We're starting to sell an automatic box store to small parts distributors who have outgrown shelving but can't take on a big warehouse project. It's a fenced block of racking with stacker cranes, a conveyor that brings boxes out to one person, and a bench there for repacking. We expect to build 12 a year. The first has to be working at a paying customer's within five months, because we need real users before the next funding round. Installed price is about $180,000, so parts and labour need to stay under $110,000.

It should hold at least 280 boxes, each on its own plastic pallet: 850 mm square, 140 high, with three 100 mm runners and 110 mm of entry height between them. Pallet, box and contents weigh up to 100 kg together. Most boxes are up to 760 x 800 and 340 high, but a couple of dozen are 830 square and 860 high. Any box should reach the person within 90 seconds of being asked for, even when the store is full, on a pallet standing 600 to 800 mm off the floor.

The typical hall gives us 14 x 11.5 m of flat concrete, fence included, and 6 m of clear height, which also has to do for putting the thing up. We can't fix anything to the roof or walls. Keep the empty store under 12 tonnes for the slab, and no single lift over 500 kg, since customers only have a small forklift or hoist. Supply is 380 V three-phase, 12 kW at most. It's indoors and dry, but there's cardboard dust. People must be kept out while it runs.

The designer's answer:

**Fitting 280 boxes into the hall**

The floor width decides the layout. A rack row is 920 mm deep and an aisle needs about 1,060 mm. With one row on each side of an aisle, eight rows need 8 x 920 + 4 x 1,060 = 11,600 mm and four cranes, which is over 11.5 m before I draw a fence. Six rows fit, but hold only 240 boxes and still need three cranes. So I put two rows on each side of two aisles. Eight rows, four bays, five levels and two pallets a deck give 320 places with two cranes. The price aim points the same way, since cranes are the dear part.

The cost is that a near pallet can block a far one, so the crane sometimes makes an extra move.

Height sets the number of levels, through erection. The carriage is lowered onto the standing mast from above, and its top is then at about 5,470 mm. That leaves half a metre for hook and slings. A sixth level adds 750 mm and doesn't fit.

The lowest near deck is at 650 mm because the crane's base, its buffers and the carriage's arm need the height below the fork. The first level is 1,150 high for the tall boxes, the next three are 750 and the top one is open. Far decks sit 100 mm above near ones. At full reach the fork's lowest slide hangs over the near deck, and without that rise only about 12 mm would separate them.

The racks are sawn channel. A shelf beam, 80 x 50 x 1.5, carries half of two 100 kg loads and a deck, about 1.06 kN over 1.92 m: 255 Nm on 7,200 mm³, or 35 MPa. Decks are 15 mm plywood, about 17 kg each. Even 2 mm steel would weigh 28 kg, and 160 of those would take the store past 12 t.

**Reaching 1,980 mm from a 1,060 mm aisle**

The pallet's middle runner rules out a single central tine, so there are two, 420 mm apart. Each member can be only 950 long. Two moving slides would need 990 mm strokes, longer than the members themselves. Three slides of 660 reach the far row and keep 290 mm of overlap.

The moving stack is 87 mm tall in the 110 mm entry. Over a far deck only the middle and top slides are present, 49 mm deep together, which leaves 61 mm for sag and clearance.

A rack under the lower slide drives the tine. One central pinion would lose it, since the rack reaches 475 mm either way and moves 660. Two pinion shafts, chained together, take turns. Wire ropes of 2 mm round bronze sheaves pass the motion on, so the top slide runs three times as fast, at 0.7 m/s. The 0.4 kW servo gives 1.27 Nm x 60 x 0.85 / 0.045 m = 1.4 kN at the rack. Accelerating 130 kg of load and top slides at 0.7 m/s² needs 130 x 0.7 x 3 = 270 N, plus friction.

At full reach each tine puts about 1.3 kNm on rollers 240 mm apart: 5.4 kN, shared by two cam followers. That is why the lower slide is pre-hardened 42CrMo4, milled on four sides with its rack teeth cut in the same bar. The middle slide and fixed base are sawn S355 channel.

**A crane that stands by itself**

A top rail would steady the mast, but the roof is forbidden, and hung from the racks it would need extra steelwork across both aisles. So the crane runs on two floor rails. With fork and load out, the overturning moment is about 3.0 kNm; 1.1 t on wheels 380 mm from the middle resists with 4.1 kNm. That is too thin a margin for a machine 4.8 m tall, so four rollers hook under the rail heads.

The mast is a 400 mm square box of 4 mm sheet with a 5 mm front, folded and welded. With the carriage up, 3.0 kNm over 3.9 m tilts it 0.33 mrad, or 0.6 mm at the fork's reach. A 200 mm box of the same wall would give 5 mm. The guide channels are C45, because rollers run on the bare steel; welding them needs preheat.

A whole crane weighs about a tonne, over the lifting limit, so the mast bolts to its base with eight M20s. Two dowels place it. They stand 537 mm apart on plates that are welded after drilling, and two round 12.1 holes would forgive only 0.1 mm, so one is a slot pointing at the other.

Carriage, fork and load come to about 320 kg, or 3.1 kN. The 2.2 kW hoist gives 7 Nm x 40 x 0.94 / 0.064 m = 4.1 kN at 0.5 m/s. It lifts on two 12B chains, either of which can hold the carriage alone. The 1.5 kW travel drive gives 900 N and 1.57 m/s. I limit acceleration to 0.5 m/s², because with the carriage high, harder braking would take too much weight off the driven axle.

**Out to the person**

Chain spurs stand in line with a near row of each aisle, so the fork serves them like any near slot. They lead to a roller conveyor with its top at 700 mm. At each crossing, two chain strands rise 30 mm between the rollers on an eccentric. Lifting about 165 kg of table and load on a 15 mm throw takes 24 Nm, plus some 12 Nm of sliding friction, from a 52 Nm gearmotor. The same 0.37 kW motor does all eight conveyor jobs.

**Making, wiring and erecting it**

At 12 stores a year, and with five months to the first, I use sawn stock, laser-cut and folded sheet, turning and milling. Drives, chains and sealed bearings are bought. The chain guard needs its own aluminium extrusion, and neither the fork's 94 mm channels nor the C45 guide channels are stock items, so all three must be ordered early.

A conductor bar low in each aisle feeds the crane; a hanging cable loop feeds the carriage, and data go by radio. Without power every crane brake closes.

Rack frames go up first with their lowest shelves. Rails, bases, masts, carriages and chains follow, then the upper shelves, fence posts, conveyors, cabinets and fence panels. Fence panels unscrew for service. A wheelset comes out downwards, so for that the hook rollers come off and the crane is jacked up. Without its hooks it could tip onto the fitter, so it first needs removable braces from the mast to the racks that let it rise, then stands under the base; braces and racks must be checked for that load.

**Check against the brief**

- Places: met, 320, though a few must stay free so that near pallets can be moved aside. The tall boxes fit the lowest near decks, 32 places, and the open top level; on the lowest far decks the near row's next beam blocks their way. The size gate can't tell tall from short, so the person must declare them.
- Pallets and boxes: met for pallets and standard boxes; a standard load lifted 40 mm passes under the near row's beam with 35 mm to spare. To be tested for the tall boxes: lifted as far, they clear the next beam by 15 mm. They pass the carriage's three photo-eyes by 16 mm, or by 6 mm if a box has slid to its pallet's edge, because the bar that holds the eyes is let 12 mm into the carriage's cheeks; on their front edges it would leave only 4 mm.
- 100 kg: to be tested, at 125 kg. The drives have the force, but at full reach a carriage side roller takes about 3.0 kNm / 0.6 m = 5 kN, which needs the maker's confirmation. Groove play alone allows about 4 mm of sag, and bending of the slides and carriage adds to it.
- 90 seconds: to be tested. I add up about 65 s from the farthest slot and roughly 85 s if a near pallet must move first, with no queue.
- Handover height: met, the pallet stands at 700 mm.
- Floor: met, 12.4 x 10.1 m over the fence's feet.
- Height: met standing, 4.82 m, or 5.2 m with a tall box going onto the top level; to be tested during erection, when the carriage's top reaches 5.47 m and 530 mm is little for slings, a hook and whatever carries it.
- Nothing on roof or walls: met.
- Empty mass: not shown yet. The estimate is 10.8 t against 12 t, without the higher, closer fence and the guards; their steel has to be added up before release.
- Single lift: met by estimate; the mast is heaviest at about 380 kg.
- Supply: 380 V met; 12 kW to be tested. Travel, hoist and conveyor motors total 10.4 kW at the shaft, so the controller must stagger them.
- Cardboard dust: to be tested. Bearings and track rollers are sealed, and filter mats are glued behind the vent slots in the cabinet doors, since open slots would let the dust in onto the drives. The mats slow the cooling air and clog, so the temperature in the cabinets has to be measured at full work, and it sets how often the mats are changed.
- Keeping people out: missed. A folded sheet behind the bench, from 100 mm above the floor up to 1.59 m, keeps anyone from crawling under it and closes the 80 mm gap beside it. But the fence is 1.56 m high, and someone could still climb through the conveyor mouth or reach in at the rack ends outside the fence. These need guards or light curtains before the first customer. The mesh is too coarse as well: an arm fits through its 54 mm gaps, and behind the last row the fork at full reach comes within 40 mm of it. The fence itself needs taller posts and panels with finer mesh or sheet, and the bench and cabinets that stand in its line must be closed up to the same height; height and gaps have to be worked out from the reach distances in ISO 13857; that adds some steel to the 10.8 t.
- Cost: not costed; parts and labour have to be priced against the $110,000 before release. Two cranes, plywood decks, one conveyor motor type and almost no tooling serve it.
- Five months: not shown. Stock sections and catalogue drives serve it, but a dated plan has to include delivery of the special sections and the design work still open.

Two more weak spots. The end buffers absorb 800 J, but a loaded crane at full speed carries about 1.36 kJ, so they hold it only below 1.2 m/s and the controller must slow it first. In case the controller fails, a separate safety-rated speed monitor must cut the travel drive and close its brake ahead of either end. Where it trips has to come from braking distances measured with a load at the top and the driven axle trailing, when it grips least. The conveyor chains have no take-up, so worn ones must be shortened or replaced.

**Open points**

The model that follows doesn't have these yet:
- Holding up its release: the higher and closer fence with its missing guards, and the crane's overspeed cut-out. So is a panel with an emergency stop at the handover, where the person calls and declares boxes; the only stop buttons so far are on the cabinets and cranes.
- Due before the first wheelset change: the crane's service supports.

design.py (build123d, millimetres) builds the pieces and their assembly, and ends with product, the parts list, where each made piece names the folder of its shop programs. Part 1 of 4:

FILE: design.py
"""Box stacker-crane store: eight rack rows, two double-deep cranes, conveyors, cabinets and fence.

X runs along the aisles from the first upright, Y across them, Z up from the floor.
"""
import math
import re
from collections import defaultdict
from functools import cache

from build123d import *


X, Y, Z = Vector(1, 0, 0), Vector(0, 1, 0), Vector(0, 0, 1)
BOTH = (-1, 1)
UP = (Align.CENTER, Align.CENTER, Align.MIN)
DOWN = (Align.CENTER, Align.CENTER, Align.MAX)

# ---- Standards
PITCH = {3: 0.5, 4: 0.7, 5: 0.8, 6: 1, 8: 1.25, 10: 1.5, 12: 1.75, 14: 2, 16: 2, 20: 2.5}  # ISO 261 coarse
KEYS = {20: (6, 6, 3.5, 20), 30: (8, 7, 4, 32), 40: (12, 8, 5, 40)}  # DIN 6885: width, height, seat depth, length
CHAIN_12B = dict(pitch=19.05, roller=12.1, inner=11.7, outer=20, height=16)  # ISO 606
CHAIN_08B = dict(pitch=12.7, roller=8.5, inner=7.8, outer=14, height=12)  # ISO 606
NUTS = {4: (7, 3.2), 6: (10, 5.2), 10: (16, 8.4), 63: (70, 6)}  # across flats, height
RIVET_NUTS = {3: (5, 9), 4: (6, 10), 6: (9, 14), 8: (11, 16)}  # hole, length
SHAFT_PLAY, LEAD_IN, SET_SCREW_L, WASHER_T, THICK_WASHER_T = 0.03, 1, 10, 1.6, 4

# ---- Catalogue sizes of gearmotors and bearings
LARGE_DRIVE = dict(flange=170, flange_t=12, bolts=68, hole=11, housing=160, width=140, neck=110, frame=130, motor=300, output=55, bore=40, screw="Screw M10x25")
FORK_DRIVE = dict(flange=90, flange_t=8, bolts=36, hole=5.5, housing=76, width=76, neck=55, frame=60, motor=170, output=30, bore=20, screw="Screw M5x16")
CONVEYOR_DRIVE = dict(FORK_DRIVE, housing=84, width=110, neck=62, frame=104, motor=220)
UCF208 = dict(name="Axle bearing", bore=40, ring=53, height=51, boss=100, length=130, flange_t=15, hole=16, screw="Bolt M14x30",
              holes=[(s * 51, t * 51) for s in BOTH for t in BOTH])
UCFL206 = dict(name="Head bearing", bore=30, ring=41, height=40, boss=80, length=148, flange_t=13, hole=16, screw="Bolt M14x30",
               holes=[(s * 58.5, 0) for s in BOTH])
UCFL204 = dict(name="Small bearing", bore=20, ring=29, height=33, boss=60, length=113, flange_t=11, hole=12, screw="Screw M10x25",
               holes=[(s * 45, 0) for s in BOTH])

# ---- Racks
BAY, BAYS = 2000, 4
FRAME_DEPTH, ROW_PITCH, RACK_HEIGHT = 860, 990, 4650
AISLES = {"A": 2410, "B": 7330}
LEVELS = (650, 1800, 2550, 3300, 4050)  # deck tops of the rows next to an aisle
FAR_ROW_RISE = 100
ROWS = [(aisle + k * ROW_PITCH, FAR_ROW_RISE * (abs(k) - 1)) for aisle in AISLES.values() for k in (-2, -1, 1, 2)]
UPRIGHT, BEAM = dict(type="channel", w=80, h=60, wall=3.2), dict(type="channel", w=80, h=50, wall=1.5)
BEAM_L = BAY - UPRIGHT["w"] - 1
CLEAT, CLEAT_BOLTS = (70, 100, 8), (-35, 35)
CLEAT_BOLT_X, CLEAT_EDGE = 12, 11.5  # the bolts from the upright's middle and from the cleat's edge
DECK_L, DECK_W, DECK_T = BEAM_L - 3, FRAME_DEPTH + UPRIGHT["h"] - 2, 15
BEAM_DROP = DECK_T + BEAM["w"] / 2
FOOT_T, RACK_FOOT, POST_FOOT = 10, (160, 80, 58), (116, 70, 41)  # length, width, anchor from the middle
BRACE = dict(type="channel", w=40, h=15, wall=1.5)
BRACE_START, BRACE_RISE, BRACES, BRACE_SPAN, BRACE_GAP = 140, 515, 8, 840, 50
DIAGONAL_L = round(math.hypot(BRACE_SPAN, BRACE_RISE - BRACE_GAP))

# ---- Loads
PALLET, PALLET_H, PALLET_ENTRY, RUNNER = 850, 140, 110, 100
CARTON, BULK_BOX, BOX_WALL = (760, 800, 340), (830, 830, 860), 4
STORED = [(6620, 5, True), (6620, 4, True), (7520, 4, False)]  # on the top level: x, row, loaded

# ---- Track
TRACK = dict(type="channel", w=80, h=40, wall=8.5)  # floor rails and mast guides
RAIL_START, RAIL_L, RAIL_Y = -630, 4860, 360  # two lengths in a row; backs of the webs from the aisle's middle
SLEEPER, SLEEPER_PITCH, SLEEPERS, SLEEPER_ANCHOR = (100, 1000, 10), 590, 9, 460
SLEEPER_FIRST = (RAIL_L - (SLEEPERS - 1) * SLEEPER_PITCH) / 2
RAIL_TOP = SLEEPER[2] + TRACK["w"]
STOP_BEAM, STOP_BEAM_L, STOP_BEAM_X = dict(type="box", w=80, h=100, wall=5, r=10), 820, 55  # from the end of the rails
REFLECTOR_POST, REFLECTOR_X = (15, 60, 100), -15  # its face stands back from the squeezed buffers
BUSBAR_Y, BUSBAR_LUG, BUSBAR_H, POLES, COLLECTOR_Z = 285, 42, 35, (-21, -7, 7, 21), 155
BUSBAR_LUGS = [SLEEPER_FIRST + k * SLEEPER_PITCH for k in range(0, SLEEPERS, 4)]
BUFFER, END_BUFFER, END_BUFFERS, LASER_Z = 50, 80, [(s * 365, 145) for s in BOTH], 240

# ---- Crane base, from the mast's axis on the floor
WHEEL_D, WHEEL_W, WHEEL_RIM, WHEEL_BOSS, WHEEL_L, TYRE_GRIP, TYRE_SHOULDER = 200, 40, 170, 70, 65, 0.08, (178, 4)
AXLE_D, AXLE_L, AXLE_Z = 40, 920, RAIL_TOP + WHEEL_D / 2
FRONT_AXLE, REAR_AXLE, CHAIN_X, CHAIN_Y = -550, 380, -240, 50
WHEEL_KEY = RAIL_Y + WHEEL_W - WHEEL_L / 2
BASE_Y, BASE_T, BASE_LOW, BASE_TOP, AXLE_SLOT = 405, 15, 105, 290, 50
BULKHEADS, BULKHEAD_T = (-720, -366, 255, 500), 12
BASE_ENDS = (BULKHEADS[0], BULKHEADS[-1] + BULKHEAD_T)
HOOK_ROLLERS, HOOK_PLATE, HOOK_SCREWS = (-660, 200), (80, 20, 170), [(s * 20, 140) for s in BOTH]  # plate: width, bottom, top
HOOK_D, HOOK_PLAY = 52.5, 1  # under the rail's head and beside its web
HOOK_Z = RAIL_TOP - TRACK["wall"] - HOOK_PLAY - HOOK_D / 2
CABLE_WAY = ((120, 230), (140, 240))  # a window on each side of a bulkhead
MOTOR_PLATE_T, TRAVEL_PLATE_Y, HOIST_PLATE_Y = 15, -10, 120
BED_T, BED_END = 20, 275
LIFT_BUFFERS = [(-325, s * 202) for s in BOTH]
AXLE_KEYS = (-WHEEL_KEY, WHEEL_KEY, TRAVEL_PLATE_Y - 70)
HOIST_KEYS = (20 - CHAIN_Y, CHAIN_Y - 20, HOIST_PLATE_Y + 70)

# ---- Mast
MAST, MAST_T, MAST_FRONT_T, MAST_TOP, CAP_T = 400, 4, 5, 4800, 10
FLANGE_T, FLANGE_HALF, FLANGE_FRONT = 20, 275, -285
MAST_SEAM = 40
MAST_FOOT = BASE_TOP + BED_T + FLANGE_T
MAST_BOLTS = [(x, s * 240) for x in (-240, 0, 235) for s in BOTH] + [(235, s * 80) for s in BOTH]
MAST_DOWELS = [(-120, -240), (120, 240)]
DOWEL_SEAT, DOWEL_TRAVEL = 12.1, 3  # across the flange's hole and slot; between the slot's centres
DOWEL_ANGLE = math.degrees(math.atan2(MAST_DOWELS[1][1] - MAST_DOWELS[0][1], MAST_DOWELS[1][0] - MAST_DOWELS[0][0]))
FLANGE_HOLD_D, FLANGE_HOLDS = 6.6, [(s * 140, t * 175) for s in BOTH for t in BOTH]  # hold the flange while its slot is milled
GUIDE_Y, GUIDE_L = 150, 4460
HEAD_Z, HEAD_D, HEAD_L, HEAD_KEYS = 4712, 30, 256, (16 - CHAIN_Y, CHAIN_Y - 16)
HEAD_PLATE, HEAD_PLATE_Z, TAKE_UP = (76, 20), (-185, 75), (10, 20)  # from the shaft; the slots' width and travel
HEAD_SCREWS = [(s * 22, z) for s in BOTH for z in (-100, -158)]
SMALL_BLOCK, JACK_Y, JACK_GAP = (60, 30, 15), 14, 20  # jack block and switch flag; the jack from the guide, its block from the plate
TOP_STOP, TOP_STOP_Z, TOP_STOP_SCREWS = (62.5, 30, 50), 4724, (12, 38)
HOOD_W, HOOD_L, HOOD_H, HOOD_T, HEAD_GAP = 170, 130, 65, 3, 150
EYES = [(155, s * 155) for s in BOTH]
LIFT_TEETH = 21
COMBI_D, COMBI_STUD, COMBI_REACH = 62.5, 16, 36.5  # combined track roller; from its seat to the web
HOOP_D, HOOP_Z, HOOP_START, HOOP_CENTRE, HOOP_SCREWS = 25, 480, 60, 520, (90, 160)
HOOP_R = (MAST + HOOP_D) / 2
PARKED_X = 8380

# ---- Carriage and tines, from the tips of the rack teeth
FORK_X, TINE_PITCH, TINE_L, STROKE = -860, 420, 950, 660
TINES = [FORK_X + s * TINE_PITCH / 2 for s in BOTH]
FORK_Z = LEVELS[0] + 13
CHEEK_Y, CHEEK_T, CHEEK_TOP, CHEEK_X, ARM_H = 195, 16, 510, (-400, -205), 100
CARRIAGE_ROLLERS = (-142, 458)
CROSS_X, CROSS_T, ANCHOR_Z, CHEEK_TIE_Z, SENSOR_BAR_Z, SENSOR_BAR_T = -355, 20, 40, 400, 200, 10
SENSOR_BAR_X = -398  # let into the cheeks, which keeps its eyes clear of any box that stays on its pallet
ANCHOR_BLOCK, ANCHOR_GROOVE, ANCHOR_SCREWS, CLAMP_T = (60, 100, 38.5), (20.4, 15.4), (20, 32), 12
TINE_BASE, TINE_BASE_Z, TINE_SCREW_X = dict(type="channel", w=94, h=138, wall=8), -104, 28
LOWER_W, LOWER_Z, RIB_W, TROUGH_W, TROUGH_Z = 76, (5, 63), 14, 45, 36
MIDDLE, MIDDLE_TOP = dict(type="channel", w=94, h=36, wall=8), 73
TOP_W, TOP_T, TOP_Z, TOP_RAIL, TOP_RAIL_X = 146, 6, 80, (22, 36), 48
TOP_SCREW_X, TOP_SCREWS = 64, (-420, -140, 140, 420)
GROOVES, BASE_GROOVE, SLIDE_GROOVE, GROOVE_FLARE = (21, 47, 60), (22.3, 12.1), (19.3, 11.1), (10, 1)  # heights; width, depth; length, rise
FORK_ROLLERS = (-455, -215, 215, 455)
SHEAVE_D, SHEAVE_RIM, SHEAVE_W, SHEAVE_PIN, SHEAVE_Y, SHEAVE_SLOT = 36, 40, 7, 8, 450, (8, 429)
SHEAVE_BORE, SHEAVE_GROOVE = 8.1, 3
ROPE_D, ROPE_LANES, UPPER_SHEAVE_Z, POST_Y, END_PIN_Y, PIN_D = 2, (13.5, 4), 58, 415, 465, 6
ROPE_STUD_L, ROPE_POST, ROPE_POST_X, ROPE_POST_Z = 70, (8, 26, 48), 4.5, 41  # the post: diameter, bottom, top
BASE_BLOCK, BASE_BLOCK_SCREWS = ((9, 39), (-445, -405), (-12.5, 3.5)), (-435, -415)
ROPE_BLOCK, ROPE_BLOCK_SCREWS, ROPE_BLOCK_Z = ((9.5, 21.5), (-415, -375), (37, 65)), [(15.5, -405), (15.5, -385)], 43
BASE_BLOCK_Z, DOG = sum(BASE_BLOCK[2]) / 2, (20.5, STROKE + BASE_BLOCK[1][1] + 5)  # the dog is the head of an M6 screw
CENTRE_SWITCH_AT = (-DOG[0], -DOG[1])  # under one dog
TROUGH_PIN, TOP_STOP_LANE, STOP_PIN_Y = (18.5, STROKE + ROPE_BLOCK[1][1] + PIN_D / 2), 30, STROKE - END_PIN_Y + PIN_D
LUG, LUG_SCREW = (15, 40, 15), (-10, 13)
MIDDLE_SCREWS = [(s * x, s * y, MIDDLE_TOP) for s in BOTH for x, y in ROPE_BLOCK_SCREWS + [(LUG_SCREW[0], SHEAVE_Y + t * LUG_SCREW[1]) for t in BOTH]]
MODULE, PINION_TEETH, BACKLASH, PINION_HUB = 2, 45, 0.15, (40, 30)
TOOTH = math.pi * MODULE
PINION_R = MODULE * PINION_TEETH / 2
PINION_Y, PINION_Z, RACK_GAPS = 47.5 * TOOTH, MODULE - PINION_R, 75  # the pinions stand 95 rack teeth and 47 chain links apart
SHAFT_D, FORK_SHAFT_L, FORK_LINK_X = 20, 590, -140
FORK_KEYS = (8 - TINE_PITCH / 2, TINE_PITCH / 2 - 8, FORK_LINK_X + 10, 125)
FORK_POSE = {"A": -53 * TOOTH, "B": 0}  # each slide on the one below
LIFT_POSE = {"A": 0, "B": 150}

# ---- Conveyors
CONVEYOR_X, ROLLER_TOP, ROLLER_D, ROLLER_L = -2150, 700, 60, 1000
ROLLER_PITCH, ROLLERS, ROLLER_TEETH, DRIVE_TEETH = 8 * CHAIN_08B["pitch"], 33, 14, 19
ROLLER_Z, SECTION_L = ROLLER_TOP - ROLLER_D / 2, ROLLERS * ROLLER_PITCH
ROLLER_YS = [(k - ROLLERS // 2) * ROLLER_PITCH for k in range(ROLLERS)]
SPURS = {"A": ROWS[2][0], "B": ROWS[2][0] + 29 * ROLLER_PITCH}
SECTIONS = {"A": SPURS["A"] - ROLLER_YS[-1], "B": SPURS["A"] - ROLLER_YS[-1] + SECTION_L}
FRAME_Z, FRAME_FLANGE, FRAME_T = (580, 695), 43, 3
ROLLER_CHAIN_X, ROLLER_DRIVE = -478, (ROLLER_YS[-1] - 60, 465)
ROLLER_PLATE_X, SPUR_BRIDGE = -ROLLER_L / 2, (-560, 0, 525)
GUARD_EDGE, GUARD_Z, GUARD_X, GUARD_YS = -462, (705.5, 715), -525, (-1620, -540, 540, 1620)  # over the rollers' sprockets
CHAIN_PAN, CHAIN_PAN_L, CHAIN_PAN_Z = dict(type="channel", w=45, h=45, wall=3), 600, 590
END_STOP_TOP, SPUR_STOP = 760, (-120, 770)
EYE_ON_TABLE = (-120, ROLLER_PITCH / 2)  # looks up between two rollers
CONVEYOR_RATING = (52, 100, 336)  # 2.5 Nm x 25 x 0.83 at 56 rpm: 14 m/min on rollers and chains
LEG_YS, TIE_Z = (150, 1700, 2900, 3900, 5300, 6780), 380
TUBE, TUBE_W = dict(type="box", w=40, h=40, wall=3, r=6), 40
LEG_X = ROLLER_L / 2 + FRAME_FLANGE - TUBE_W / 2
STRAND_Y, STRAND_TOP, SIDE_Y, SIDE_T = 2.5 * ROLLER_PITCH, 720, 263, 10
SPUR_ENDS, SPUR_SHAFTS, SPUR_LEGS, SPUR_DRIVE, SPUR_LINK_Y = (-1600, -80), (-1527, -150), (-1400, -280), (-756, 570), 130
WEAR_BAR, IDLER_RING = dict(type="rect", w=18, h=10), (STRAND_Y - SIDE_Y, 6)
CROSS_SHAFT_L, STUB_L, STUB_KEYS, BRACKET_T = 620, 160, (55, 145), 8
CROSS_KEYS = (10 - STRAND_Y, STRAND_Y - 10, SPUR_LINK_Y - 10)
STRAND_Z = STRAND_TOP - CHAIN_08B["height"] / 2 - CHAIN_08B["pitch"] / (2 * math.sin(math.pi / DRIVE_TEETH))
IDLER_X, TRANSFER_SHAFT_Z, TRANSFER_LIFT, TABLE_Z, TABLE = 381.5, 460, 30, 390, (500, 560, 10)
GUIDE_POSTS, GUIDE_POST_D, GUIDE_POST_L, BUSH = (205, 215), 25, 510, (32, 42, 80, 5)
CAM_D, CAM_W, CAM_PLATE_Y, TRANSFER_PLATE_Y = 150, 24, 35, 76
TABLE_HOLES = [(s * 140, t * 215) for s in BOTH for t in BOTH]  # hold the table while its seats are bored
CAM_LOW = (CAM_D - TRANSFER_LIFT) / 2
CAM_PAD, CAM_PAD_SCREWS = (100, 40, 8), [(s * 38, 0) for s in BOTH]
CAM_Z, TABLE_TOP = TABLE_Z - CAM_PAD[2] - CAM_LOW, TABLE_Z + TABLE[2]
FLOOR_STOP, FLOOR_STOP_L, FLOOR_STOP_AT, FLOOR_STOP_ANCHOR = dict(type="rect", w=70, h=25), 370, (357, -85), 140
PALLET_YS = (600, 2080, SPURS["A"], SPURS["B"])

# ---- Fence
FENCE_H, PANEL_LOW, PANEL_SCREWS = 1560, 150, (350, 1360)
PANEL_TUBE = dict(type="box", w=25, h=25, wall=1.5, r=3)
PANELS = {"wide": 1220, "side": 1000, "short": 800, "narrow": 240}  # post to post
MESH_PITCH, MESH_WIRE, MESH_LAP = 80, 3, 10
FENCE_FRONT, FENCE_LEFT, FENCE_STATION, GATE_H = -160, -2960, 560, 1870
GATE_HALF, GATE_Y = CONVEYOR_X - FENCE_LEFT - PANELS["narrow"], FENCE_STATION + PANELS["side"]

# ---- Cabinets (width, depth, height) and bench
BLUE_CABINET, GREY_CABINET, CRANE_BOX = (800, 370, 1560), (600, 290, 1330), (500, 265, 930)
CABINET_T, CABINET_LIP, PAN_DEPTH, PAN_MARGIN, CRANE_BOX_Z = 2, 28, 22, (45, 80), 1070
FILTER_MAT = (190, 66, 10)  # covers a group of vent slots from inside
BOX_SCREWS = [(s * 150, z) for s in BOTH for z in (40, CRANE_BOX[2] - 40)]
GLANDS, GLAND_DEPTH, GLAND_PLATE_T = range(-198, 199, 36), 50, 4
GLAND_SIZES = {16: (0, 1, 2, 3, 4, 6, 8, 10), 25: (5, 7, 9, 11)}  # for signal and for power cables
CABINET_WAY = (150, 45, 63.5)  # from the back, height and diameter of the cable hole in each side
CABLE_RING = 18  # cables pass that hole on this radius
CABINET_ANCHOR, EARTH_AT = (220, -230), (-190, 225)  # in the floor; on pan and door
BENCH_X, BENCH_L, BENCH_FRONT, BENCH_BACK, BENCH_H, BENCH_TOP_T, BENCH_POST_H = -770, 1420, 1090, 1610, 700, 25, 1590
BENCH_SCREW, TOOL_BOARD, LOW_RAIL_Z, LOW_SHELF_L, DRAWERS = 180, (900, 1350), 150, 930, [("Deep drawer", 90, 1290), ("Shallow drawer", 520, 1290)]
BENCH_SCREWS = [(s * (BENCH_L - TUBE_W) / 2, (BENCH_FRONT + BENCH_BACK) / 2 + t * BENCH_SCREW) for s in BOTH for t in BOTH]

# ---- Control gear (width, height, depth) and where it sits
GEAR = {"Servo drive": (70, 170, 175), "Controller": (150, 90, 85), "Power supply": (60, 125, 115), "Contactor": (55, 90, 95),
        "Breaker": (72, 90, 75), "Safety relay": (45, 90, 115), "Radio link": (40, 125, 100), "Terminal block": (410, 45, 45),
        "Inverter": (72, 170, 135), "Laser": (50, 50, 35), "Reflector": (60, 50, 6), "Collector": (60, 50, 70),
        "Limit switch": (45, 90, 42), "Photo eye": (20, 34, 30), "Centre switch": (14, 30, 92), "Junction box": (110, 160, 70),
        "Motor starter": (300, 130, 80), "Stop button": (68, 68, 55), "Handle": (16, 160, 40), "Brake resistor": (60, 300, 30),
        "Deep drawer": (360, 440, 245), "Shallow drawer": (280, 440, 150)}
EAR, EAR_T = 8, 4
CRANE_GEAR = [("Breaker", -150, 760), ("Contactor", -60, 760), ("Power supply", 30, 750), ("Radio link", 130, 750),
              ("Servo drive", -130, 540), ("Servo drive", 0, 540), ("Servo drive", 130, 540),
              ("Controller", -100, 320), ("Terminal block", 0, 160)]
FLOOR_GEAR = [[("Breaker", -200, 1250), ("Contactor", 0, 1250), ("Power supply", 200, 1250), ("Terminal block", 0, 300)],
              [("Controller", -200, 1250), ("Safety relay", 0, 1250), ("Radio link", 200, 1250), ("Terminal block", 0, 300)],
              [*(("Inverter", x, z) for z in (950, 650) for x in (-225, -75, 75, 225)), ("Terminal block", 0, 300)]]
FIELD_GEAR = [("Controller", 0, 900), ("Terminal block", 0, 300)]
BOARD, BOARD_HOLES, BOARD_AT, SPACER_L = (110, 80, 1.6), (50, 35), (110, 320), 10
BOARD_PLUGS = {"J1": (-34, 30), "J2": (10, 30), "J3": (-30, -30), "J4": (-2, -30), "J5": (26, -30)}  # 24 V, release signals, three brakes
MAST_SWITCHES, MAST_JUNCTION, RESISTOR_AT, LOOP_Z = [(-165, 4130), (-165, 465)], (-60, 2750), (150, 1300), 540
CHAIN_WATCH_Z, CARRIAGE_EYES, JUNCTION_AT, FLAG_AT = 420, (-450, 0, 450), (-330, 250), (-207.5, -125)
GATE_EYES, STARTER_AT, TRUNK_X = (780, 1740), (-860, 450), -1545

# ---- Materials and finishes
S235, S355, DC01, C45, CRMO = "mild steel S235", "structural steel S355", "steel DC01", "steel C45", "alloy steel 42CrMo4"
ORANGE, YELLOW, NAVY, BLUE, BLACK = "#ff5a0f paint", "#f2e20a paint", "#0c0e24 paint", "#0a0ae0 paint", "#141414 paint"
GREY, WHITE, MAGENTA, GREEN, VIOLET = "#9c989c paint", "#f4f4f4 paint", "#96208c paint", "#128a1e paint", "#2c2070 paint"


# ======================================================================== Features that many pieces share
PIECES = {}


def title(make):
    """make_screw_m8x20 is the piece "Screw M8x20"."""
    return re.sub(r" m(?=\d)", " M", make.__name__[5:].replace("_", " ").capitalize())


def made(material, finish):
    def listed(make):
        PIECES[title(make)] = {"folder": make.__name__[5:], "material": material, "finish": finish}
        return cache(make)
    return listed


def bought(name, finish=None, **more):
    def listed(make):
        PIECES[title(make)] = {"bought": name, **({"finish": finish} if finish else {}), **more}
        return cache(make)
    return listed


def stud(d, length, pitch=None):
    return [{"male": True, "d": d, "pitch": pitch or PITCH[d], "from": [0, 0, 0], "to": [0, 0, -length]}]


def tapped(d, z0, z1, pitch=None):
    return [{"male": False, "d": d, "pitch": pitch or PITCH[d], "from": [0, 0, z0], "to": [0, 0, z1]}]


def at(point, z=Z, x=None):
    return Location(Plane(Vector(point), x_dir=x, z_dir=z))


def xz(y, x=0, z=0):
    """Stands a plate along X, with its underside at y and its thickness toward -Y."""
    return at((x, y, z), -Y, X)


def yz(x, y=0, z=0):
    """Stands a plate along Y, with its underside at x and its thickness toward +X."""
    return at((x, y, z), X, Y)


def corners(a, b, about=(0, 0)):
    return [(about[0] + s * a, about[1] + t * b) for s in BOTH for t in BOTH]


def ears(name, x, y):
    """The two fixing holes of a piece of control gear."""
    return [(x, y + s * (GEAR[name][1] / 2 + EAR)) for s in BOTH]


def block(x, y, z, mode=Mode.ADD):
    """A box between two values on each axis."""
    with Locations((sum(x) / 2, sum(y) / 2, sum(z) / 2)):
        Box(abs(x[1] - x[0]), abs(y[1] - y[0]), abs(z[1] - z[0]), mode=mode)


def span(width, middle=0):
    return middle - width / 2, middle + width / 2


def disc(d, z0, z1, x=0, y=0, mode=Mode.ADD):
    with Locations((x, y, z0)):
        Cylinder(d / 2, z1 - z0, align=UP, mode=mode)


def drill(points, out, d, depth):
    """Holes from points on a face that looks along out."""
    with Locations(*[at(p, out) for p in points]):
        Cylinder(d / 2, depth, align=DOWN, mode=Mode.SUBTRACT)


def tap_blind(points, out, d, depth):
    drill(points, out, d, depth)
    drill(points, out, round(d - PITCH[d], 1), depth + 3 * PITCH[d])


def countersink(points, depth):
    """Seats for ISO 10642 M5 in a face that looks up."""
    with Locations(*points):
        CounterSinkHole(5.5 / 2, 11.2 / 2, depth, 90)


def rectangle(x, y):
    return [(x[0], y[0]), (x[1], y[0]), (x[1], y[1]), (x[0], y[1])]


def plate(outline, t, holes=(), windows=(), slots=()):
    """A flat piece. holes: (diameter, points); windows: (x range, y range); slots: (x, y, width), open toward -Y."""
    with BuildPart() as piece:
        with BuildSketch():
            Polygon(*outline, align=None)
            for d, points in holes:
                with Locations(*points):
                    Circle(d / 2, mode=Mode.SUBTRACT)
            for x, y in windows:
                with Locations((sum(x) / 2, sum(y) / 2)):
                    RectangleRounded(x[1] - x[0], y[1] - y[0], 20, mode=Mode.SUBTRACT)
            for x, y, width in slots:
                with Locations((x, y - 100)):
                    SlotCenterToCenter(200, width, rotation=90, mode=Mode.SUBTRACT)
        extrude(amount=t, dir=Z)
    return piece.part


def bar(section, start, end, plane=Plane.XY):
    """A length of stock along the plane's normal; a channel has its back on the axis."""
    w, h, wall = section["w"], section["h"], section.get("wall")
    with BuildPart() as piece:
        with BuildSketch(plane.offset(start)):
            if section["type"] == "channel":
                Rectangle(w, h, align=UP[1:])
                with Locations((0, wall)):
                    Rectangle(w - 2 * wall, h, align=UP[1:], mode=Mode.SUBTRACT)
            elif section["type"] == "box":
                RectangleRounded(w, h, section["r"])
                RectangleRounded(w - 2 * wall, h - 2 * wall, section["r"] - wall, mode=Mode.SUBTRACT)
            else:
                Rectangle(w, h)
        extrude(amount=end - start)
    return piece.part


def folded(points, t, start, end, plane=Plane.XY, radius=1):
    """Sheet folded square along points, with its thickness on their left; the inside radius is in thicknesses."""
    right = [Vector(p) for p in points]
    across = [Z.cross((b - a).normalized()) * t for a, b in zip(right, right[1:])]
    left = [p + a + b for p, a, b in zip(right, [Vector(), *across], [*across, Vector()])]
    bends = [(p, q) if a.cross(b).Z > 0 else (q, p) for p, q, a, b in zip(right[1:], left[1:], across, across[1:])]
    with BuildPart() as piece:
        with BuildSketch(plane.offset(start)) as section:
            Polygon(*right, *reversed(left), align=None)
            for side, r in zip(zip(*bends), (radius + 1, radius)):
                fillet([v for v in section.vertices() if any((Vector(v) - p).length < 0.01 for p in side)], r * t)
        extrude(amount=end - start, dir=plane.z_dir)
    return piece.part


def keyed_bore(d, z0, z1):
    """A bore with its DIN 6885 keyway toward +X."""
    width, height, seat, _ = KEYS[d]
    disc(d, z0, z1, mode=Mode.SUBTRACT)
    block((0, d / 2 - seat + height + 0.3), span(width), (z0, z1), Mode.SUBTRACT)


def shaft(d, ends, seats):
    """A ground shaft with key seats toward +X."""
    width, _, depth, length = KEYS[d]
    with BuildPart() as piece:
        disc(d - SHAFT_PLAY, *ends)
        chamfer(piece.edges().filter_by(GeomType.CIRCLE), LEAD_IN)
        with BuildSketch(Plane.YZ.offset(d / 2 - depth)):
            with Locations(*[(0, z) for z in seats]):
                SlotOverall(length, width, rotation=90)
        extrude(amount=depth, mode=Mode.SUBTRACT)
    return piece.part


def turned(profile):
    """A round piece from its (radius, z) outline."""
    with BuildPart() as piece:
        with BuildSketch(Plane.XZ):
            Polygon(*profile, align=None)
        revolve(axis=Axis.Z)
    return piece.part


def hub_profile(bore, rim, width, boss, length, shoulder=None):
    """A disc with a boss on one side, and a lead-in at both ends of the bore. A rim with a shoulder (diameter, width) has a lead-in too."""
    r, c, outside = bore / 2, LEAD_IN, [(rim / 2, 0), (rim / 2, width)]
    if shoulder:
        outside = [(rim / 2 - c, 0), (rim / 2, c), (rim / 2, width), (shoulder[0] / 2, width), (shoulder[0] / 2, width + shoulder[1])]
    return [(r, c), (r + c, 0), *outside, (boss / 2, outside[-1][1]), (boss / 2, length - c), (boss / 2 - c, length), (r + c, length), (r, length - c)]


def pitch_radius(chain, teeth):
    return chain["pitch"] / (2 * math.sin(math.pi / teeth))


def polar(radius, angle):
    return radius * math.cos(angle), radius * math.sin(angle)


def toothed_ring(chain, teeth, z=0):
    r, seat, step = pitch_radius(chain, teeth), chain["roller"] / 2, 2 * math.pi / teeth
    flank = [(r - seat, -0.36), (r, -0.16), (r + 0.75 * seat, -0.05), (r + 0.75 * seat, 0.05), (r, 0.16), (r - seat, 0.36)]
    with BuildPart() as piece:
        with BuildSketch(Plane.XY.offset(z)):
            Polygon(*[polar(radius, (k + part) * step) for k in range(teeth) for radius, part in flank], align=None)
        extrude(amount=chain["inner"] / 2 - 0.15, both=True)
        disc(2 * r - chain["height"] - 0.1, *span(chain["outer"], z))
    return piece.part


def sprocket(chain, teeth, bore, hub):
    """Teeth about z = 0; the key lies between there and the hub's end."""
    with BuildPart() as piece:
        add(toothed_ring(chain, teeth))
        disc(hub, 0, KEYS[bore][3] + 4)
        keyed_bore(bore, -chain["outer"], 2 * KEYS[bore][3])
    return piece.part


def chain_loop(chain, wheels, passes=()):
    """A closed roller chain round wheels (x, y, teeth), listed anticlockwise. Two bands and every other roller."""
    circles = [(Vector(x, y), pitch_radius(chain, teeth)) for x, y, teeth in wheels]
    normals = []
    for (a, ra), (b, rb) in zip(circles, circles[1:] + circles[:1]):
        along, lean = (b - a).normalized(), (ra - rb) / (b - a).length
        normals.append(along * lean + along.cross(Z) * math.sqrt(1 - lean ** 2))
    toothed = circles + [(Vector(x, y), pitch_radius(chain, teeth)) for x, y, teeth in passes]
    rollers = []
    with BuildPart() as piece:
        with BuildSketch(Plane.XY.offset(chain["inner"] / 2), Plane.XY.offset(-chain["outer"] / 2)):
            for grow, mode in ((chain["height"] / 2, Mode.ADD), (-chain["height"] / 2, Mode.SUBTRACT)):
                with BuildLine():
                    for k, (centre, r) in enumerate(circles):
                        (previous, previous_r), before, after = circles[k - 1], normals[k - 1], normals[k]
                        Line(previous + before * (previous_r + grow), centre + before * (r + grow))
                        TangentArc(centre + before * (r + grow), centre + after * (r + grow), tangent=Z.cross(before))
                make_face(mode=mode)
        extrude(amount=(chain["outer"] - chain["inner"]) / 2, dir=Z)
        for k, (centre, r) in enumerate(circles):
            start, end = circles[k - 1][0] + normals[k - 1] * circles[k - 1][1], centre + normals[k - 1] * r
            spots = [start + (end - start).normalized() * n * chain["pitch"] for n in range(0, int((end - start).length / chain["pitch"]), 2)]
            rollers += [p for p in spots if all((p - c).length > radius + chain["roller"] for c, radius in toothed)]
        with Locations(*rollers):
            Box(0.7 * chain["roller"], 0.7 * chain["roller"], chain["inner"])
    return piece.part


def gear_case(name):
    """The case of a piece of control gear on its back plate, which has a fixing ear at each end."""
    w, h, d = GEAR[name]
    with BuildPart() as piece:
        Box(w, h, d, align=UP)
        chamfer(piece.edges().group_by(Axis.Z)[-1], 1.5)
        Box(min(w, 30), h + 4 * EAR, EAR_T, align=UP)
        drill([(x, y, EAR_T) for x, y in ears(name, 0, 0)], Z, 4.5, EAR_T)
    return piece.part


def with_plugs(name, rows=BOTH):
    """Control gear with plug-in terminal strips on its front."""
    w, h, d = GEAR[name]
    with BuildPart() as piece:
        add(gear_case(name))
        for row in rows:
            block(span(w - 12), span(12, row * (h / 2 - 12)), (d, d + 8))
    return piece.part


def screw(d, length, head, height, key):
    """ISO 4762."""
    with BuildPart() as piece:
        disc(d, -length, 0)
        disc(head, 0, height)
        with BuildSketch(Plane.XY.offset(height)):
            RegularPolygon(key / 2, 6, major_radius=False)
        extrude(amount=-0.55 * height, mode=Mode.SUBTRACT)
    return piece.part


def bolt(d, length, flats, height):
    """ISO 4017."""
    with BuildPart() as piece:
        with BuildSketch():
            RegularPolygon(flats / 2, 6, major_radius=False)
        extrude(amount=height)
        disc(d, -length, 0)
    return piece.part


def pin(d, length):
    return turned([(0, 0), (0.4 * d, 0), (d / 2, 0.1 * d), (d / 2, length - 0.1 * d), (0.4 * d, length), (0, length)])


def sleeve(d, bore, z0, z1):
    return turned(rectangle((bore / 2, d / 2), (z0, z1)))


WHEEL_PROFILE = hub_profile(AXLE_D, WHEEL_RIM, WHEEL_W, WHEEL_BOSS, WHEEL_L, TYRE_SHOULDER)
PINION_PROFILE = hub_profile(SHAFT_D, 2 * (PINION_R + MODULE), RIB_W, *PINION_HUB)
BUSH_BORE, BUSH_SEAT, BUSH_NECK = GUIDE_POST_D + 0.3, BUSH[0] + 0.08, BUSH[0] - 1  # play for a welded frame; knurled, and pressed into the table
BUSH_PROFILE = [(BUSH_BORE / 2, -BUSH[3]), (BUSH[1] / 2, -BUSH[3]), (BUSH[1] / 2, 0), (BUSH_SEAT / 2, 0), (BUSH_SEAT / 2, TABLE[2]),
                (BUSH_NECK / 2, TABLE[2] + LEAD_IN), (BUSH_NECK / 2, BUSH[2]), (BUSH_BORE / 2, BUSH[2])]


# ======================================================================== Racks
@made(S355, NAVY)
def make_upright():
    """Its face looks to -Y, and has holes for the levels of near and far rows."""
    face = -UPRIGHT["h"] / 2
    with BuildPart() as piece:
        add(bar(UPRIGHT, FOOT_T, RACK_HEIGHT, Plane((0, face, 0))))
        heights = [level + rise - BEAM_DROP + z for level in LEVELS for rise in (0, FAR_ROW_RISE) for z in CLEAT_BOLTS]
        drill([(s * CLEAT_BOLT_X, face, z) for z in heights for s in BOTH], -Y, 9, UPRIGHT["wall"])
    return piece.part


def foot(length, width, anchor):
    return plate(rectangle(span(length), span(width)), FOOT_T, [(14, [(s * anchor, 0) for s in BOTH])])


@made(S235, NAVY)
def make_rack_foot():
    return foot(*RACK_FOOT)


@made(S235, NAVY)
def make_diagonal_brace():
    return bar(BRACE, *span(DIAGONAL_L))


@made(S235, NAVY)
def make_level_brace():
    return bar(BRACE, *span(BRACE_SPAN))


@made(S235, ORANGE)
def make_shelf_beam():
    return bar(BEAM, *span(BEAM_L))


@made(S235, ORANGE)
def make_beam_cleat():
    """Laps from a beam's back onto the upright, where two bolts brace the rack along the aisle. Its top keeps the deck from sliding off."""
    length, height, t = CLEAT
    return plate(rectangle((CLEAT_EDGE - length, CLEAT_EDGE), span(height)), t, [(8, [(0, z) for z in CLEAT_BOLTS])])


@made("plywood", ORANGE)
def make_deck():
    return plate(rectangle(span(DECK_L), span(DECK_W)), DECK_T)


# ======================================================================== Track
@made(S355, "#0c2450 paint")
def make_floor_rail():
    return bar(TRACK, 0, RAIL_L)


@made(S235, BLACK)
def make_sleeper():
    holes = [(18, [(0, s * SLEEPER_ANCHOR) for s in BOTH]), (6, [(0, BUSBAR_Y + BUSBAR_LUG)])]
    return plate(rectangle(span(SLEEPER[0]), span(SLEEPER[1])), SLEEPER[2], holes)


@made(S235, "#0c2450 paint")
def make_stop_beam():
    return bar(STOP_BEAM, *span(STOP_BEAM_L))


@made(S235, "#cfe6e2 paint")
def make_reflector_post():
    (t, width, height), low = REFLECTOR_POST, RAIL_TOP + STOP_BEAM["h"]
    with BuildPart() as piece:
        block((-t, 0), span(width), (low, low + height))
        drill([(0, y, z) for y, z in ears("Reflector", 0, LASER_Z)], X, 4, t)
    return piece.part


# ======================================================================== Crane base
@made(S235, BLACK)
def make_base_side():
    """Slots take the three shafts from below."""
    shafts = (FRONT_AXLE, CHAIN_X, REAR_AXLE)
    holes = [(x + u, AXLE_Z + v) for x in shafts for u, v in UCF208["holes"]] + [(x + u, z) for x in HOOK_ROLLERS for u, z in HOOK_SCREWS]
    return plate(rectangle(BASE_ENDS, (BASE_LOW, BASE_TOP)), BASE_T, [(14, holes)], slots=[(x, AXLE_Z, AXLE_SLOT) for x in shafts])


@made(C45, "blackened steel")
def make_hook_plate():
    """Holds a roller under the rail's head, against tipping and drift. Its step registers under the base's side."""
    width, low, top = HOOK_PLATE
    with BuildPart() as piece:
        block(span(width), (low, top), (0, 2 * BASE_T))
        block(span(width), (BASE_LOW, top), (0, BASE_T), Mode.SUBTRACT)
        drill([(*p, 2 * BASE_T) for p in HOOK_SCREWS], Z, 15.5, BASE_T)
        drill([(0, HOOK_Z, 0)], -Z, COMBI_STUD, 2 * BASE_T)
    return piece.part


@made(S235, BLACK)
def make_bulkhead():
    (near, far), z = CABLE_WAY
    holes = [(12, END_BUFFERS), (4, ears("Laser", 0, LASER_Z) + ears("Collector", BUSBAR_Y, COLLECTOR_Z))]
    return plate(rectangle(span(2 * BASE_Y), (BASE_LOW, BASE_TOP)), BULKHEAD_T, holes, [((near, far), z), ((-far, -near), z)])


def motor_plate(first, shaft_x):
    """Takes a gearbox's torque, between a bulkhead and the next."""
    outline = rectangle((BULKHEADS[first] + BULKHEAD_T, BULKHEADS[first + 1]), (BASE_LOW, BASE_TOP - 10))
    return plate(outline, MOTOR_PLATE_T, [(10, flange_holes(LARGE_DRIVE, (shaft_x, AXLE_Z)))], slots=[(shaft_x, AXLE_Z, AXLE_SLOT)])


@made(S235, BLACK)
def make_travel_plate():
    return motor_plate(2, REAR_AXLE)


@made(S235, BLACK)
def make_hoist_plate():
    return motor_plate(1, CHAIN_X)


@made(S235, BLACK)
def make_mast_bed():
    outline = rectangle((BULKHEADS[1], BED_END), span(2 * (BASE_Y + BASE_T)))
    return plate(outline, BED_T, [(20, MAST_BOLTS), (12, MAST_DOWELS), (10, LIFT_BUFFERS)], [((-330, 160), span(200))])


@made(C45, "steel")
def make_axle():
    return shaft(AXLE_D, span(AXLE_L), AXLE_KEYS)


@made(C45, "steel")
def make_hoist_shaft():
    return shaft(AXLE_D, span(AXLE_L), HOIST_KEYS)


@made(C45, "blackened steel")
def make_wheel_hub():
    """The rim is knurled, and the tyre is pressed on against the shoulder."""
    with BuildPart() as piece:
        add(turned(WHEEL_PROFILE))
        keyed_bore(AXLE_D, 0, WHEEL_L)
        drill([(0, WHEEL_BOSS / 2, (WHEEL_W + WHEEL_L) / 2)], Y, 8, WHEEL_BOSS / 2)
    return piece.part


@made(S235, BLACK)
def make_guard_hoop():
    """A bar round the travel drive, screwed to both sides of the mast."""
    with BuildPart() as piece:
        with BuildLine() as path:
            Line((HOOP_START, -HOOP_R), (HOOP_CENTRE, -HOOP_R))
            CenterArc((HOOP_CENTRE, 0), HOOP_R, -90, 180)
            Line((HOOP_CENTRE, HOOP_R), (HOOP_START, HOOP_R))
        with BuildSketch(Plane((HOOP_START, -HOOP_R, 0), x_dir=Z, z_dir=X)):
            Circle(HOOP_D / 2)
        sweep(path=path.wire())
        drill([(x, HOOP_R + HOOP_D, 0) for x in HOOP_SCREWS], Y, 9, 2 * (HOOP_R + HOOP_D))
    return piece.part


# ======================================================================== Mast
@made(S235, YELLOW)
def make_mast_shell():
    """The mast's back and near side, with a return that meets the far side."""
    half, front = MAST / 2, MAST_FRONT_T - MAST / 2
    with BuildPart() as piece:
        add(folded([(front, -half), (half, -half), (half, half), (MAST_SEAM, half)], MAST_T, MAST_FOOT, MAST_TOP, radius=2))
        drill([(half, y, CRANE_BOX_Z + z) for y, z in BOX_SCREWS], X, RIVET_NUTS[8][0], MAST_T)
        for s in BOTH:
            drill([(x, s * half, HOOP_Z) for x in HOOP_SCREWS], Y * s, RIVET_NUTS[8][0], MAST_T)
        drill([(x, half, z) for x, z in ears("Brake resistor", *RESISTOR_AT)], Y, 4, MAST_T)
        drill([(x, -half, z) for spot in MAST_SWITCHES for x, z in ears("Limit switch", *spot)], -Y, 4, MAST_T)
        drill([(x, -half, z) for x, z in MAST_SWITCHES], -Y, 12, MAST_T)
    return piece.part


@made(S235, YELLOW)
def make_mast_side():
    return plate(rectangle((MAST_FRONT_T - MAST / 2, MAST_SEAM), (MAST_FOOT, MAST_TOP)), MAST_T, [(4, ears("Junction box", *MAST_JUNCTION))])


@made(S235, BLACK)
def make_mast_front():
    holes = [(4, [p for s in BOTH for p in ears("Photo eye", s * CHAIN_Y, CHAIN_WATCH_Z)])]
    return plate(rectangle(span(MAST), (MAST_FOOT, MAST_TOP)), MAST_FRONT_T, holes, [(span(HEAD_GAP), (HEAD_Z - 85, MAST_TOP + 50))])


def mast_flange_blank():
    outline = rectangle((FLANGE_FRONT, FLANGE_HALF), span(2 * FLANGE_HALF))
    return plate(outline, FLANGE_T, [(22, MAST_BOLTS)], [((-190, 160), span(300))])


@made(S235, YELLOW)
def make_mast_flange():
    """One ISO 2338 dowel places the mast by a round hole; the other squares it by a slot that points at that hole."""
    near, far = MAST_DOWELS
    with BuildPart() as piece:
        add(mast_flange_blank())
        drill([(*p, FLANGE_T) for p in FLANGE_HOLDS], Z, FLANGE_HOLD_D, FLANGE_T)
        drill([(*near, FLANGE_T)], Z, DOWEL_SEAT, FLANGE_T)
        with BuildSketch():
            with Locations(far):
                SlotCenterToCenter(DOWEL_TRAVEL, DOWEL_SEAT, rotation=DOWEL_ANGLE)
        extrude(amount=FLANGE_T, mode=Mode.SUBTRACT)
    return piece.part


@made(S235, YELLOW)
def make_mast_cap():
    return plate(rectangle(span(MAST), span(MAST)), CAP_T, [(12, EYES)], [((-MAST, -90), span(HEAD_GAP))])


@made(S235, YELLOW)
def make_chain_hood():
    half = HOOD_W / 2
    return folded([(half, -HOOD_H), (half, 0), (-half, 0), (-half, -HOOD_H)], HOOD_T, -HOOD_L, 0, Plane.YZ)


@made(C45, BLACK)
def make_mast_guide():
    """The carriage's rollers run inside, on bare steel; the head plate slides on the back. Either flange can take the top stop's screws."""
    with BuildPart() as piece:
        add(bar(TRACK, MAST_FOOT, MAST_FOOT + GUIDE_L))
        drill([(x, 0, HEAD_Z + z) for x, z in HEAD_SCREWS], -Y, 8, TRACK["wall"])
        drill([(TRACK["w"] / 2, TRACK["wall"] + TOP_STOP[1] / 2, TOP_STOP_Z + z) for z in TOP_STOP_SCREWS], X, 9, TRACK["w"])
    return piece.part


@made(S235, "blackened steel")
def make_top_stop():
    """Fills a guide above the upper roller."""
    with BuildPart() as piece:
        Box(*TOP_STOP, align=UP)
        tap_blind([(-TOP_STOP[0] / 2, 0, z) for z in TOP_STOP_SCREWS], -X, 8, 14)
    return piece.part


@made(S235, "blackened steel")
def make_head_plate():
    """Carries a head bearing. A jack screw pushes it up along its slots, which tightens the chain."""
    (width, t), (slot, travel) = HEAD_PLATE, TAKE_UP
    with BuildPart() as piece:
        block(span(width), HEAD_PLATE_Z, (0, t))
        drill([(0, u, t) for u, _ in UCFL206["holes"]], Z, 14, t)
        with BuildSketch():
            with Locations(*HEAD_SCREWS):
                SlotCenterToCenter(travel, slot, rotation=90)
        extrude(amount=t, mode=Mode.SUBTRACT)
    return piece.part


@made(S235, BLACK)
def make_jack_block():
    length, width, t = SMALL_BLOCK
    with BuildPart() as piece:
        block(span(length), (-width, 0), (-t, 0))
        drill([(0, -JACK_Y, 0)], Z, 10, t)
    return piece.part


@made(C45, "steel")
def make_head_shaft():
    return shaft(HEAD_D, span(HEAD_L), HEAD_KEYS)


# ======================================================================== Carriage
@made(S235, YELLOW)
def make_carriage_cheek():
    """An L: the upright leg carries two rollers, the arm both tines."""
    (front, back), tip, low = CHEEK_X, TINES[0] - 60, TINE_BASE_Z - ARM_H
    notch, (bottom, top) = SENSOR_BAR_X + SENSOR_BAR_T, span(72, SENSOR_BAR_Z)  # for the sensor bar
    outline = [(tip, TINE_BASE_Z - 45), (TINES[1], low), (back, low), (back, CHEEK_TOP), (front + 45, CHEEK_TOP), (front, CHEEK_TOP - 45),
               (front, top), (notch, top), (notch, bottom), (front, bottom),
               (front, TINE_BASE_Z + 30), (front - 30, TINE_BASE_Z), (tip, TINE_BASE_Z)]
    with BuildPart() as piece:
        add(plate(outline, CHEEK_T, [(COMBI_STUD, [(CHAIN_X, z) for z in CARRIAGE_ROLLERS]), (4, ears("Junction box", *JUNCTION_AT))]))
        tap_blind([(x + s * TINE_SCREW_X, TINE_BASE_Z, CHEEK_T / 2) for x in TINES for s in BOTH], Y, 8, 15)
    return piece.part


@made(S235, YELLOW)
def make_anchor_beam():
    holes = [(9, [p for s in BOTH for p in corners(*ANCHOR_SCREWS, (s * CHAIN_Y, 0))])]
    return plate(rectangle(span(2 * CHEEK_Y), span(200)), CROSS_T, holes)


@made(S235, YELLOW)
def make_cheek_tie():
    return plate(rectangle(span(2 * CHEEK_Y), span(100)), CROSS_T)


@made(S235, YELLOW)
def make_sensor_bar():
    holes = [(4, [p for y in CARRIAGE_EYES for p in ears("Photo eye", y, 0)])]
    return plate(rectangle(span(TINE_L - 10), span(70)), SENSOR_BAR_T, holes)


@made(S235, YELLOW)
def make_switch_flag():
    """Passes the mast's limit switches at 5."""
    with BuildPart() as piece:
        Box(*SMALL_BLOCK, align=UP)
    return piece.part


@made(C45, "blackened steel")
def make_chain_anchor():
    """The chain stands proud of the groove, so that the clamp squeezes it."""
    width, height, depth = ANCHOR_BLOCK
    with BuildPart() as piece:
        Box(width, height, depth, align=UP)
        block(span(ANCHOR_GROOVE[0]), span(height), (depth - ANCHOR_GROOVE[1], depth), Mode.SUBTRACT)
        drill([(*p, depth) for p in corners(*ANCHOR_SCREWS)], Z, 9, depth)
    return piece.part


@made(S355, "blackened steel")
def make_chain_clamp():
    return plate(rectangle(span(ANCHOR_BLOCK[0] + 4), span(ANCHOR_BLOCK[1])), CLAMP_T, [(8, corners(*ANCHOR_SCREWS))])


# ======================================================================== Tines (along Y; each is the same when turned end for end)
@made(S355, "blackened steel")
def make_tine_base():
    """The fixed member. Its +X wall takes the shafts' bearings, its -X wall the gearmotor."""
    half, wall = TINE_BASE["w"] / 2, TINE_BASE["wall"]
    with BuildPart() as piece:
        add(bar(TINE_BASE, *span(TINE_L), Plane((0, 0, TINE_BASE_Z), x_dir=X, z_dir=-Y)))
        for s in BOTH:
            drill([(s * half, y, GROOVES[0]) for y in FORK_ROLLERS], X * s, 10, wall)
            drill([(s * half, s * y, BASE_BLOCK_Z) for y in BASE_BLOCK_SCREWS], X * s, 9, wall)
            drill([(half, s * PINION_Y, PINION_Z)], X, 30, 2 * half)
            drill([(half, s * PINION_Y + u, PINION_Z) for u, _ in UCFL204["holes"]], X, 11, wall)
            drill([(-half, *p) for p in flange_holes(FORK_DRIVE, (s * PINION_Y, PINION_Z))], -X, 5, wall)
        drill([(*p, TINE_BASE_Z) for p in ears("Centre switch", *CENTRE_SWITCH_AT)], -Z, 4, wall)
        drill([(*CENTRE_SWITCH_AT, TINE_BASE_Z)], -Z, 9, wall)
        drill([(*p, TINE_BASE_Z) for p in corners(TINE_SCREW_X, CHEEK_Y + CHEEK_T / 2)], -Z, 9, wall)
    return piece.part


@made(S235, "blackened steel")
def make_base_block():
    """Holds a rope's tensioning stud, and stops the lower slide by its dog."""
    (_, wall), (far, near), _ = BASE_BLOCK
    with BuildPart() as piece:
        block(*BASE_BLOCK)
        drill([(ROPE_LANES[0], near, BASE_BLOCK_Z)], Y, 4.5, near - far)
        tap_blind([(wall, y, BASE_BLOCK_Z) for y in BASE_BLOCK_SCREWS], X, 8, 14)
    return piece.part


def roller_groove(size, x, z):
    """Room for rollers in the face at x, flared at both ends, where they run in."""
    (width, depth), (length, rise), end = size, GROOVE_FLARE, TINE_L / 2
    wall = [(-end, width / 2 + rise), (length - end, width / 2), (end - length, width / 2), (end, width / 2 + rise)]
    with BuildPart() as room:
        with BuildSketch(Plane.YZ.offset(x)):
            Polygon(*[(-s * y, z + s * half) for s in BOTH for y, half in wall], align=None)
        extrude(amount=depth, both=True)
    return room.part


def sheave_slots(lane, z0, z1):
    """Room for a sheave at each end of a slide."""
    width, start = SHEAVE_SLOT
    with BuildPart() as room:
        with BuildSketch(Plane.XY.offset(z0)):
            with Locations(*[(s * lane, s * TINE_L / 2) for s in BOTH]):
                SlotCenterToCenter(TINE_L - 2 * start, width, rotation=90)
        extrude(amount=z1 - z0)
    return room.part

@made(CRMO, "blackened steel")
def make_lower_slide():
    """Two roller grooves a side, a trough for the ropes on top, and rack teeth in the rib underneath."""
    lean, gap, root = math.tan(math.radians(20)), TOOTH / 4 + BACKLASH / 2, 2.25 * MODULE
    wide, narrow, end = gap + MODULE * lean, gap - (root - MODULE) * lean, TINE_L / 2
    teeth = [(k * TOOTH + y, z) for k in range(-RACK_GAPS, RACK_GAPS + 1) for y, z in ((-wide, 0), (-narrow, root), (narrow, root), (wide, 0))]
    with BuildPart() as piece:
        block(span(LOWER_W), span(TINE_L), LOWER_Z)
        block(span(TROUGH_W), span(TINE_L), (TROUGH_Z, LOWER_Z[1]), Mode.SUBTRACT)
        add(sheave_slots(ROPE_LANES[0], 0, TROUGH_Z), mode=Mode.SUBTRACT)
        for s in BOTH:
            for size, z in zip((BASE_GROOVE, SLIDE_GROOVE), GROOVES):
                add(roller_groove(size, s * LOWER_W / 2, z), mode=Mode.SUBTRACT)
            drill([(LOWER_W / 2, s * SHEAVE_Y, GROOVES[0])], X, SHEAVE_PIN, LOWER_W)
            drill([(s * TROUGH_PIN[0], s * TROUGH_PIN[1], TROUGH_Z)], Z, PIN_D, PIN_D)
            drill([(s * ROPE_POST_X, -s * POST_Y, TROUGH_Z)], Z, ROPE_POST[0] + 0.1, TROUGH_Z - ROPE_POST[1])
            tap_blind([(s * DOG[0], s * DOG[1], LOWER_Z[0])], -Z, 6, 10)
        with BuildSketch(Plane.YZ.offset(-RIB_W / 2)):
            Polygon((-end, LOWER_Z[0]), (-end, 0), *teeth, (end, 0), (end, LOWER_Z[0]), align=None)
        extrude(amount=RIB_W, dir=X)
    return piece.part


@made(C45, "blackened steel")
def make_rope_post():
    """Stands in the lower slide's trough, and holds the tensioning stud of an upper rope."""
    with BuildPart() as piece:
        disc(*ROPE_POST)
        drill([(0, ROPE_POST[0] / 2, ROPE_POST_Z)], Y, 4.2, ROPE_POST[0])
    return piece.part


@made(S235, "blackened steel")
def make_rope_block():
    """Hangs under the middle slide; a lower rope passes through it, and ends in a ferrule behind it."""
    _, (far, near), (_, top) = ROPE_BLOCK
    with BuildPart() as piece:
        block(*ROPE_BLOCK)
        drill([(ROPE_LANES[0], near, ROPE_BLOCK_Z)], Y, 4.5, near - far)
        tap_blind([(*p, top) for p in ROPE_BLOCK_SCREWS], Z, 5, 10)
    return piece.part


@made(S355, "blackened steel")
def make_middle_slide():
    """Straddles the lower slide; rollers inside run in that, rollers outside carry the top slide."""
    half, wall = MIDDLE["w"] / 2, MIDDLE["wall"]
    with BuildPart() as piece:
        add(bar(MIDDLE, *span(TINE_L), Plane((0, 0, MIDDLE_TOP), x_dir=X, z_dir=Y)))
        add(sheave_slots(ROPE_LANES[1], MIDDLE_TOP - wall, MIDDLE_TOP), mode=Mode.SUBTRACT)
        for s in BOTH:
            drill([(s * half, y, z) for y in FORK_ROLLERS for z in GROOVES[1:]], X * s, 8, wall)
            drill([(s * TOP_STOP_LANE, s * STOP_PIN_Y, MIDDLE_TOP)], Z, PIN_D, wall)
        countersink(MIDDLE_SCREWS, wall)
    return piece.part


@made(S355, "blackened steel")
def make_top_plate():
    pins = [(s * x, -s * y) for s in BOTH for x, y in ((ROPE_LANES[1], POST_Y), (TOP_STOP_LANE, END_PIN_Y))]
    with BuildPart() as piece:
        add(plate(rectangle(span(TOP_W), span(TINE_L)), TOP_T, [(PIN_D, pins)]))
        fillet(piece.edges().filter_by(Axis.Z).filter_by(lambda e: abs(e.center().X) > TOP_W / 2 - 1), 5)
        countersink([(s * TOP_SCREW_X, y, TOP_T) for s in BOTH for y in TOP_SCREWS], TOP_T)
    return piece.part


@made(CRMO, "blackened steel")
def make_top_rail():
    """The +X rail under the top plate, with its roller groove facing in."""
    with BuildPart() as piece:
        block((TOP_RAIL_X, TOP_RAIL_X + TOP_RAIL[0]), span(TINE_L), (TOP_Z - TOP_RAIL[1], TOP_Z))
        add(roller_groove(SLIDE_GROOVE, TOP_RAIL_X, GROOVES[2]), mode=Mode.SUBTRACT)
        tap_blind([(TOP_SCREW_X, y, TOP_Z) for y in TOP_SCREWS], Z, 5, 8)
    return piece.part


@made(S235, "blackened steel")
def make_sheave_lug():
    """Hangs under the middle slide's web, about its sheave's axis."""
    width, length, height = LUG
    top = MIDDLE_TOP - MIDDLE["wall"] - UPPER_SHEAVE_Z
    with BuildPart() as piece:
        block((-width, 0), span(length), (top - height, top))
        drill([(0, 0, 0)], X, 6, width)
        drill([(LUG_SCREW[0], s * LUG_SCREW[1], top) for s in BOTH], Z, 5, height)
    return piece.part


@made("phosphor bronze", "bronze")
def make_rope_sheave():
    with BuildPart() as piece:
        add(sleeve(SHEAVE_RIM, SHEAVE_BORE, *span(SHEAVE_W)))
        add(sleeve(SHEAVE_RIM, SHEAVE_D - ROPE_D, *span(SHEAVE_GROOVE)), mode=Mode.SUBTRACT)
    return piece.part


@made(C45, "blackened steel")
def make_fork_pinion():
    """Involute teeth, 20 degrees, with one on +X."""
    base, root, tip = PINION_R * math.cos(math.radians(20)), PINION_R - 1.25 * MODULE, PINION_R + MODULE

    def involute(r):
        return math.tan(math.acos(base / r)) - math.acos(base / r)

    flank = [(r, (TOOTH / 2 - BACKLASH) / (2 * PINION_R) + involute(PINION_R) - involute(r)) for r in (root, root + 1, PINION_R, tip)]
    tooth = [(r, -a) for r, a in flank] + flank[::-1]
    with BuildPart() as piece:
        add(turned(PINION_PROFILE))
        with BuildSketch():
            Circle(tip + 1)
            Polygon(*[polar(r - 0.01, 2 * math.pi * k / PINION_TEETH + a) for k in range(PINION_TEETH) for r, a in tooth], align=None, mode=Mode.SUBTRACT)
        extrude(amount=RIB_W, mode=Mode.SUBTRACT)
        keyed_bore(SHAFT_D, 0, PINION_HUB[1])
        drill([(0, PINION_HUB[0] / 2, (RIB_W + PINION_HUB[1]) / 2)], Y, 8, PINION_HUB[0] / 2)
    return piece.part


@made(C45, "steel")
def make_fork_shaft():
    return shaft(SHAFT_D, span(FORK_SHAFT_L), FORK_KEYS)


# ======================================================================== Conveyors
@made(S235, VIOLET)
def make_conveyor_side():
    """The +X side of a section; its flanges look outward."""
    web, edge, (low, top) = ROLLER_L / 2, ROLLER_L / 2 + FRAME_FLANGE, FRAME_Z
    with BuildPart() as piece:
        add(folded([(edge, top), (web, top), (web, low), (edge, low)], FRAME_T, *span(SECTION_L), Plane.XZ, radius=2))
        drill([(web, y, ROLLER_Z) for y in ROLLER_YS], -X, 9, FRAME_T)
        drill([(-GUARD_X, y, top) for y in GUARD_YS], Z, 7, FRAME_T)
    return piece.part


GUARD_SECTION = [(-ROLLER_L / 2 - FRAME_FLANGE, FRAME_Z[1]), (-ROLLER_L / 2, FRAME_Z[1]), (-ROLLER_L / 2, GUARD_Z[0]), (GUARD_EDGE, GUARD_Z[0]),
                 (GUARD_EDGE, GUARD_Z[1]), (-ROLLER_L / 2 - FRAME_FLANGE, GUARD_Z[1])]


@made("aluminium 6063-T6", VIOLET)
def make_chain_guard():
    """Keeps the chain down on the rollers' sprockets, and fingers out."""
    with BuildPart() as piece:
        with BuildSketch(Plane.XZ):
            Polygon(*GUARD_SECTION, align=None)
        extrude(amount=SECTION_L / 2 - 3, both=True)
        drill([(GUARD_X, y, GUARD_Z[1]) for y in GUARD_YS], Z, 7, GUARD_Z[1] - FRAME_Z[1])
    return piece.part
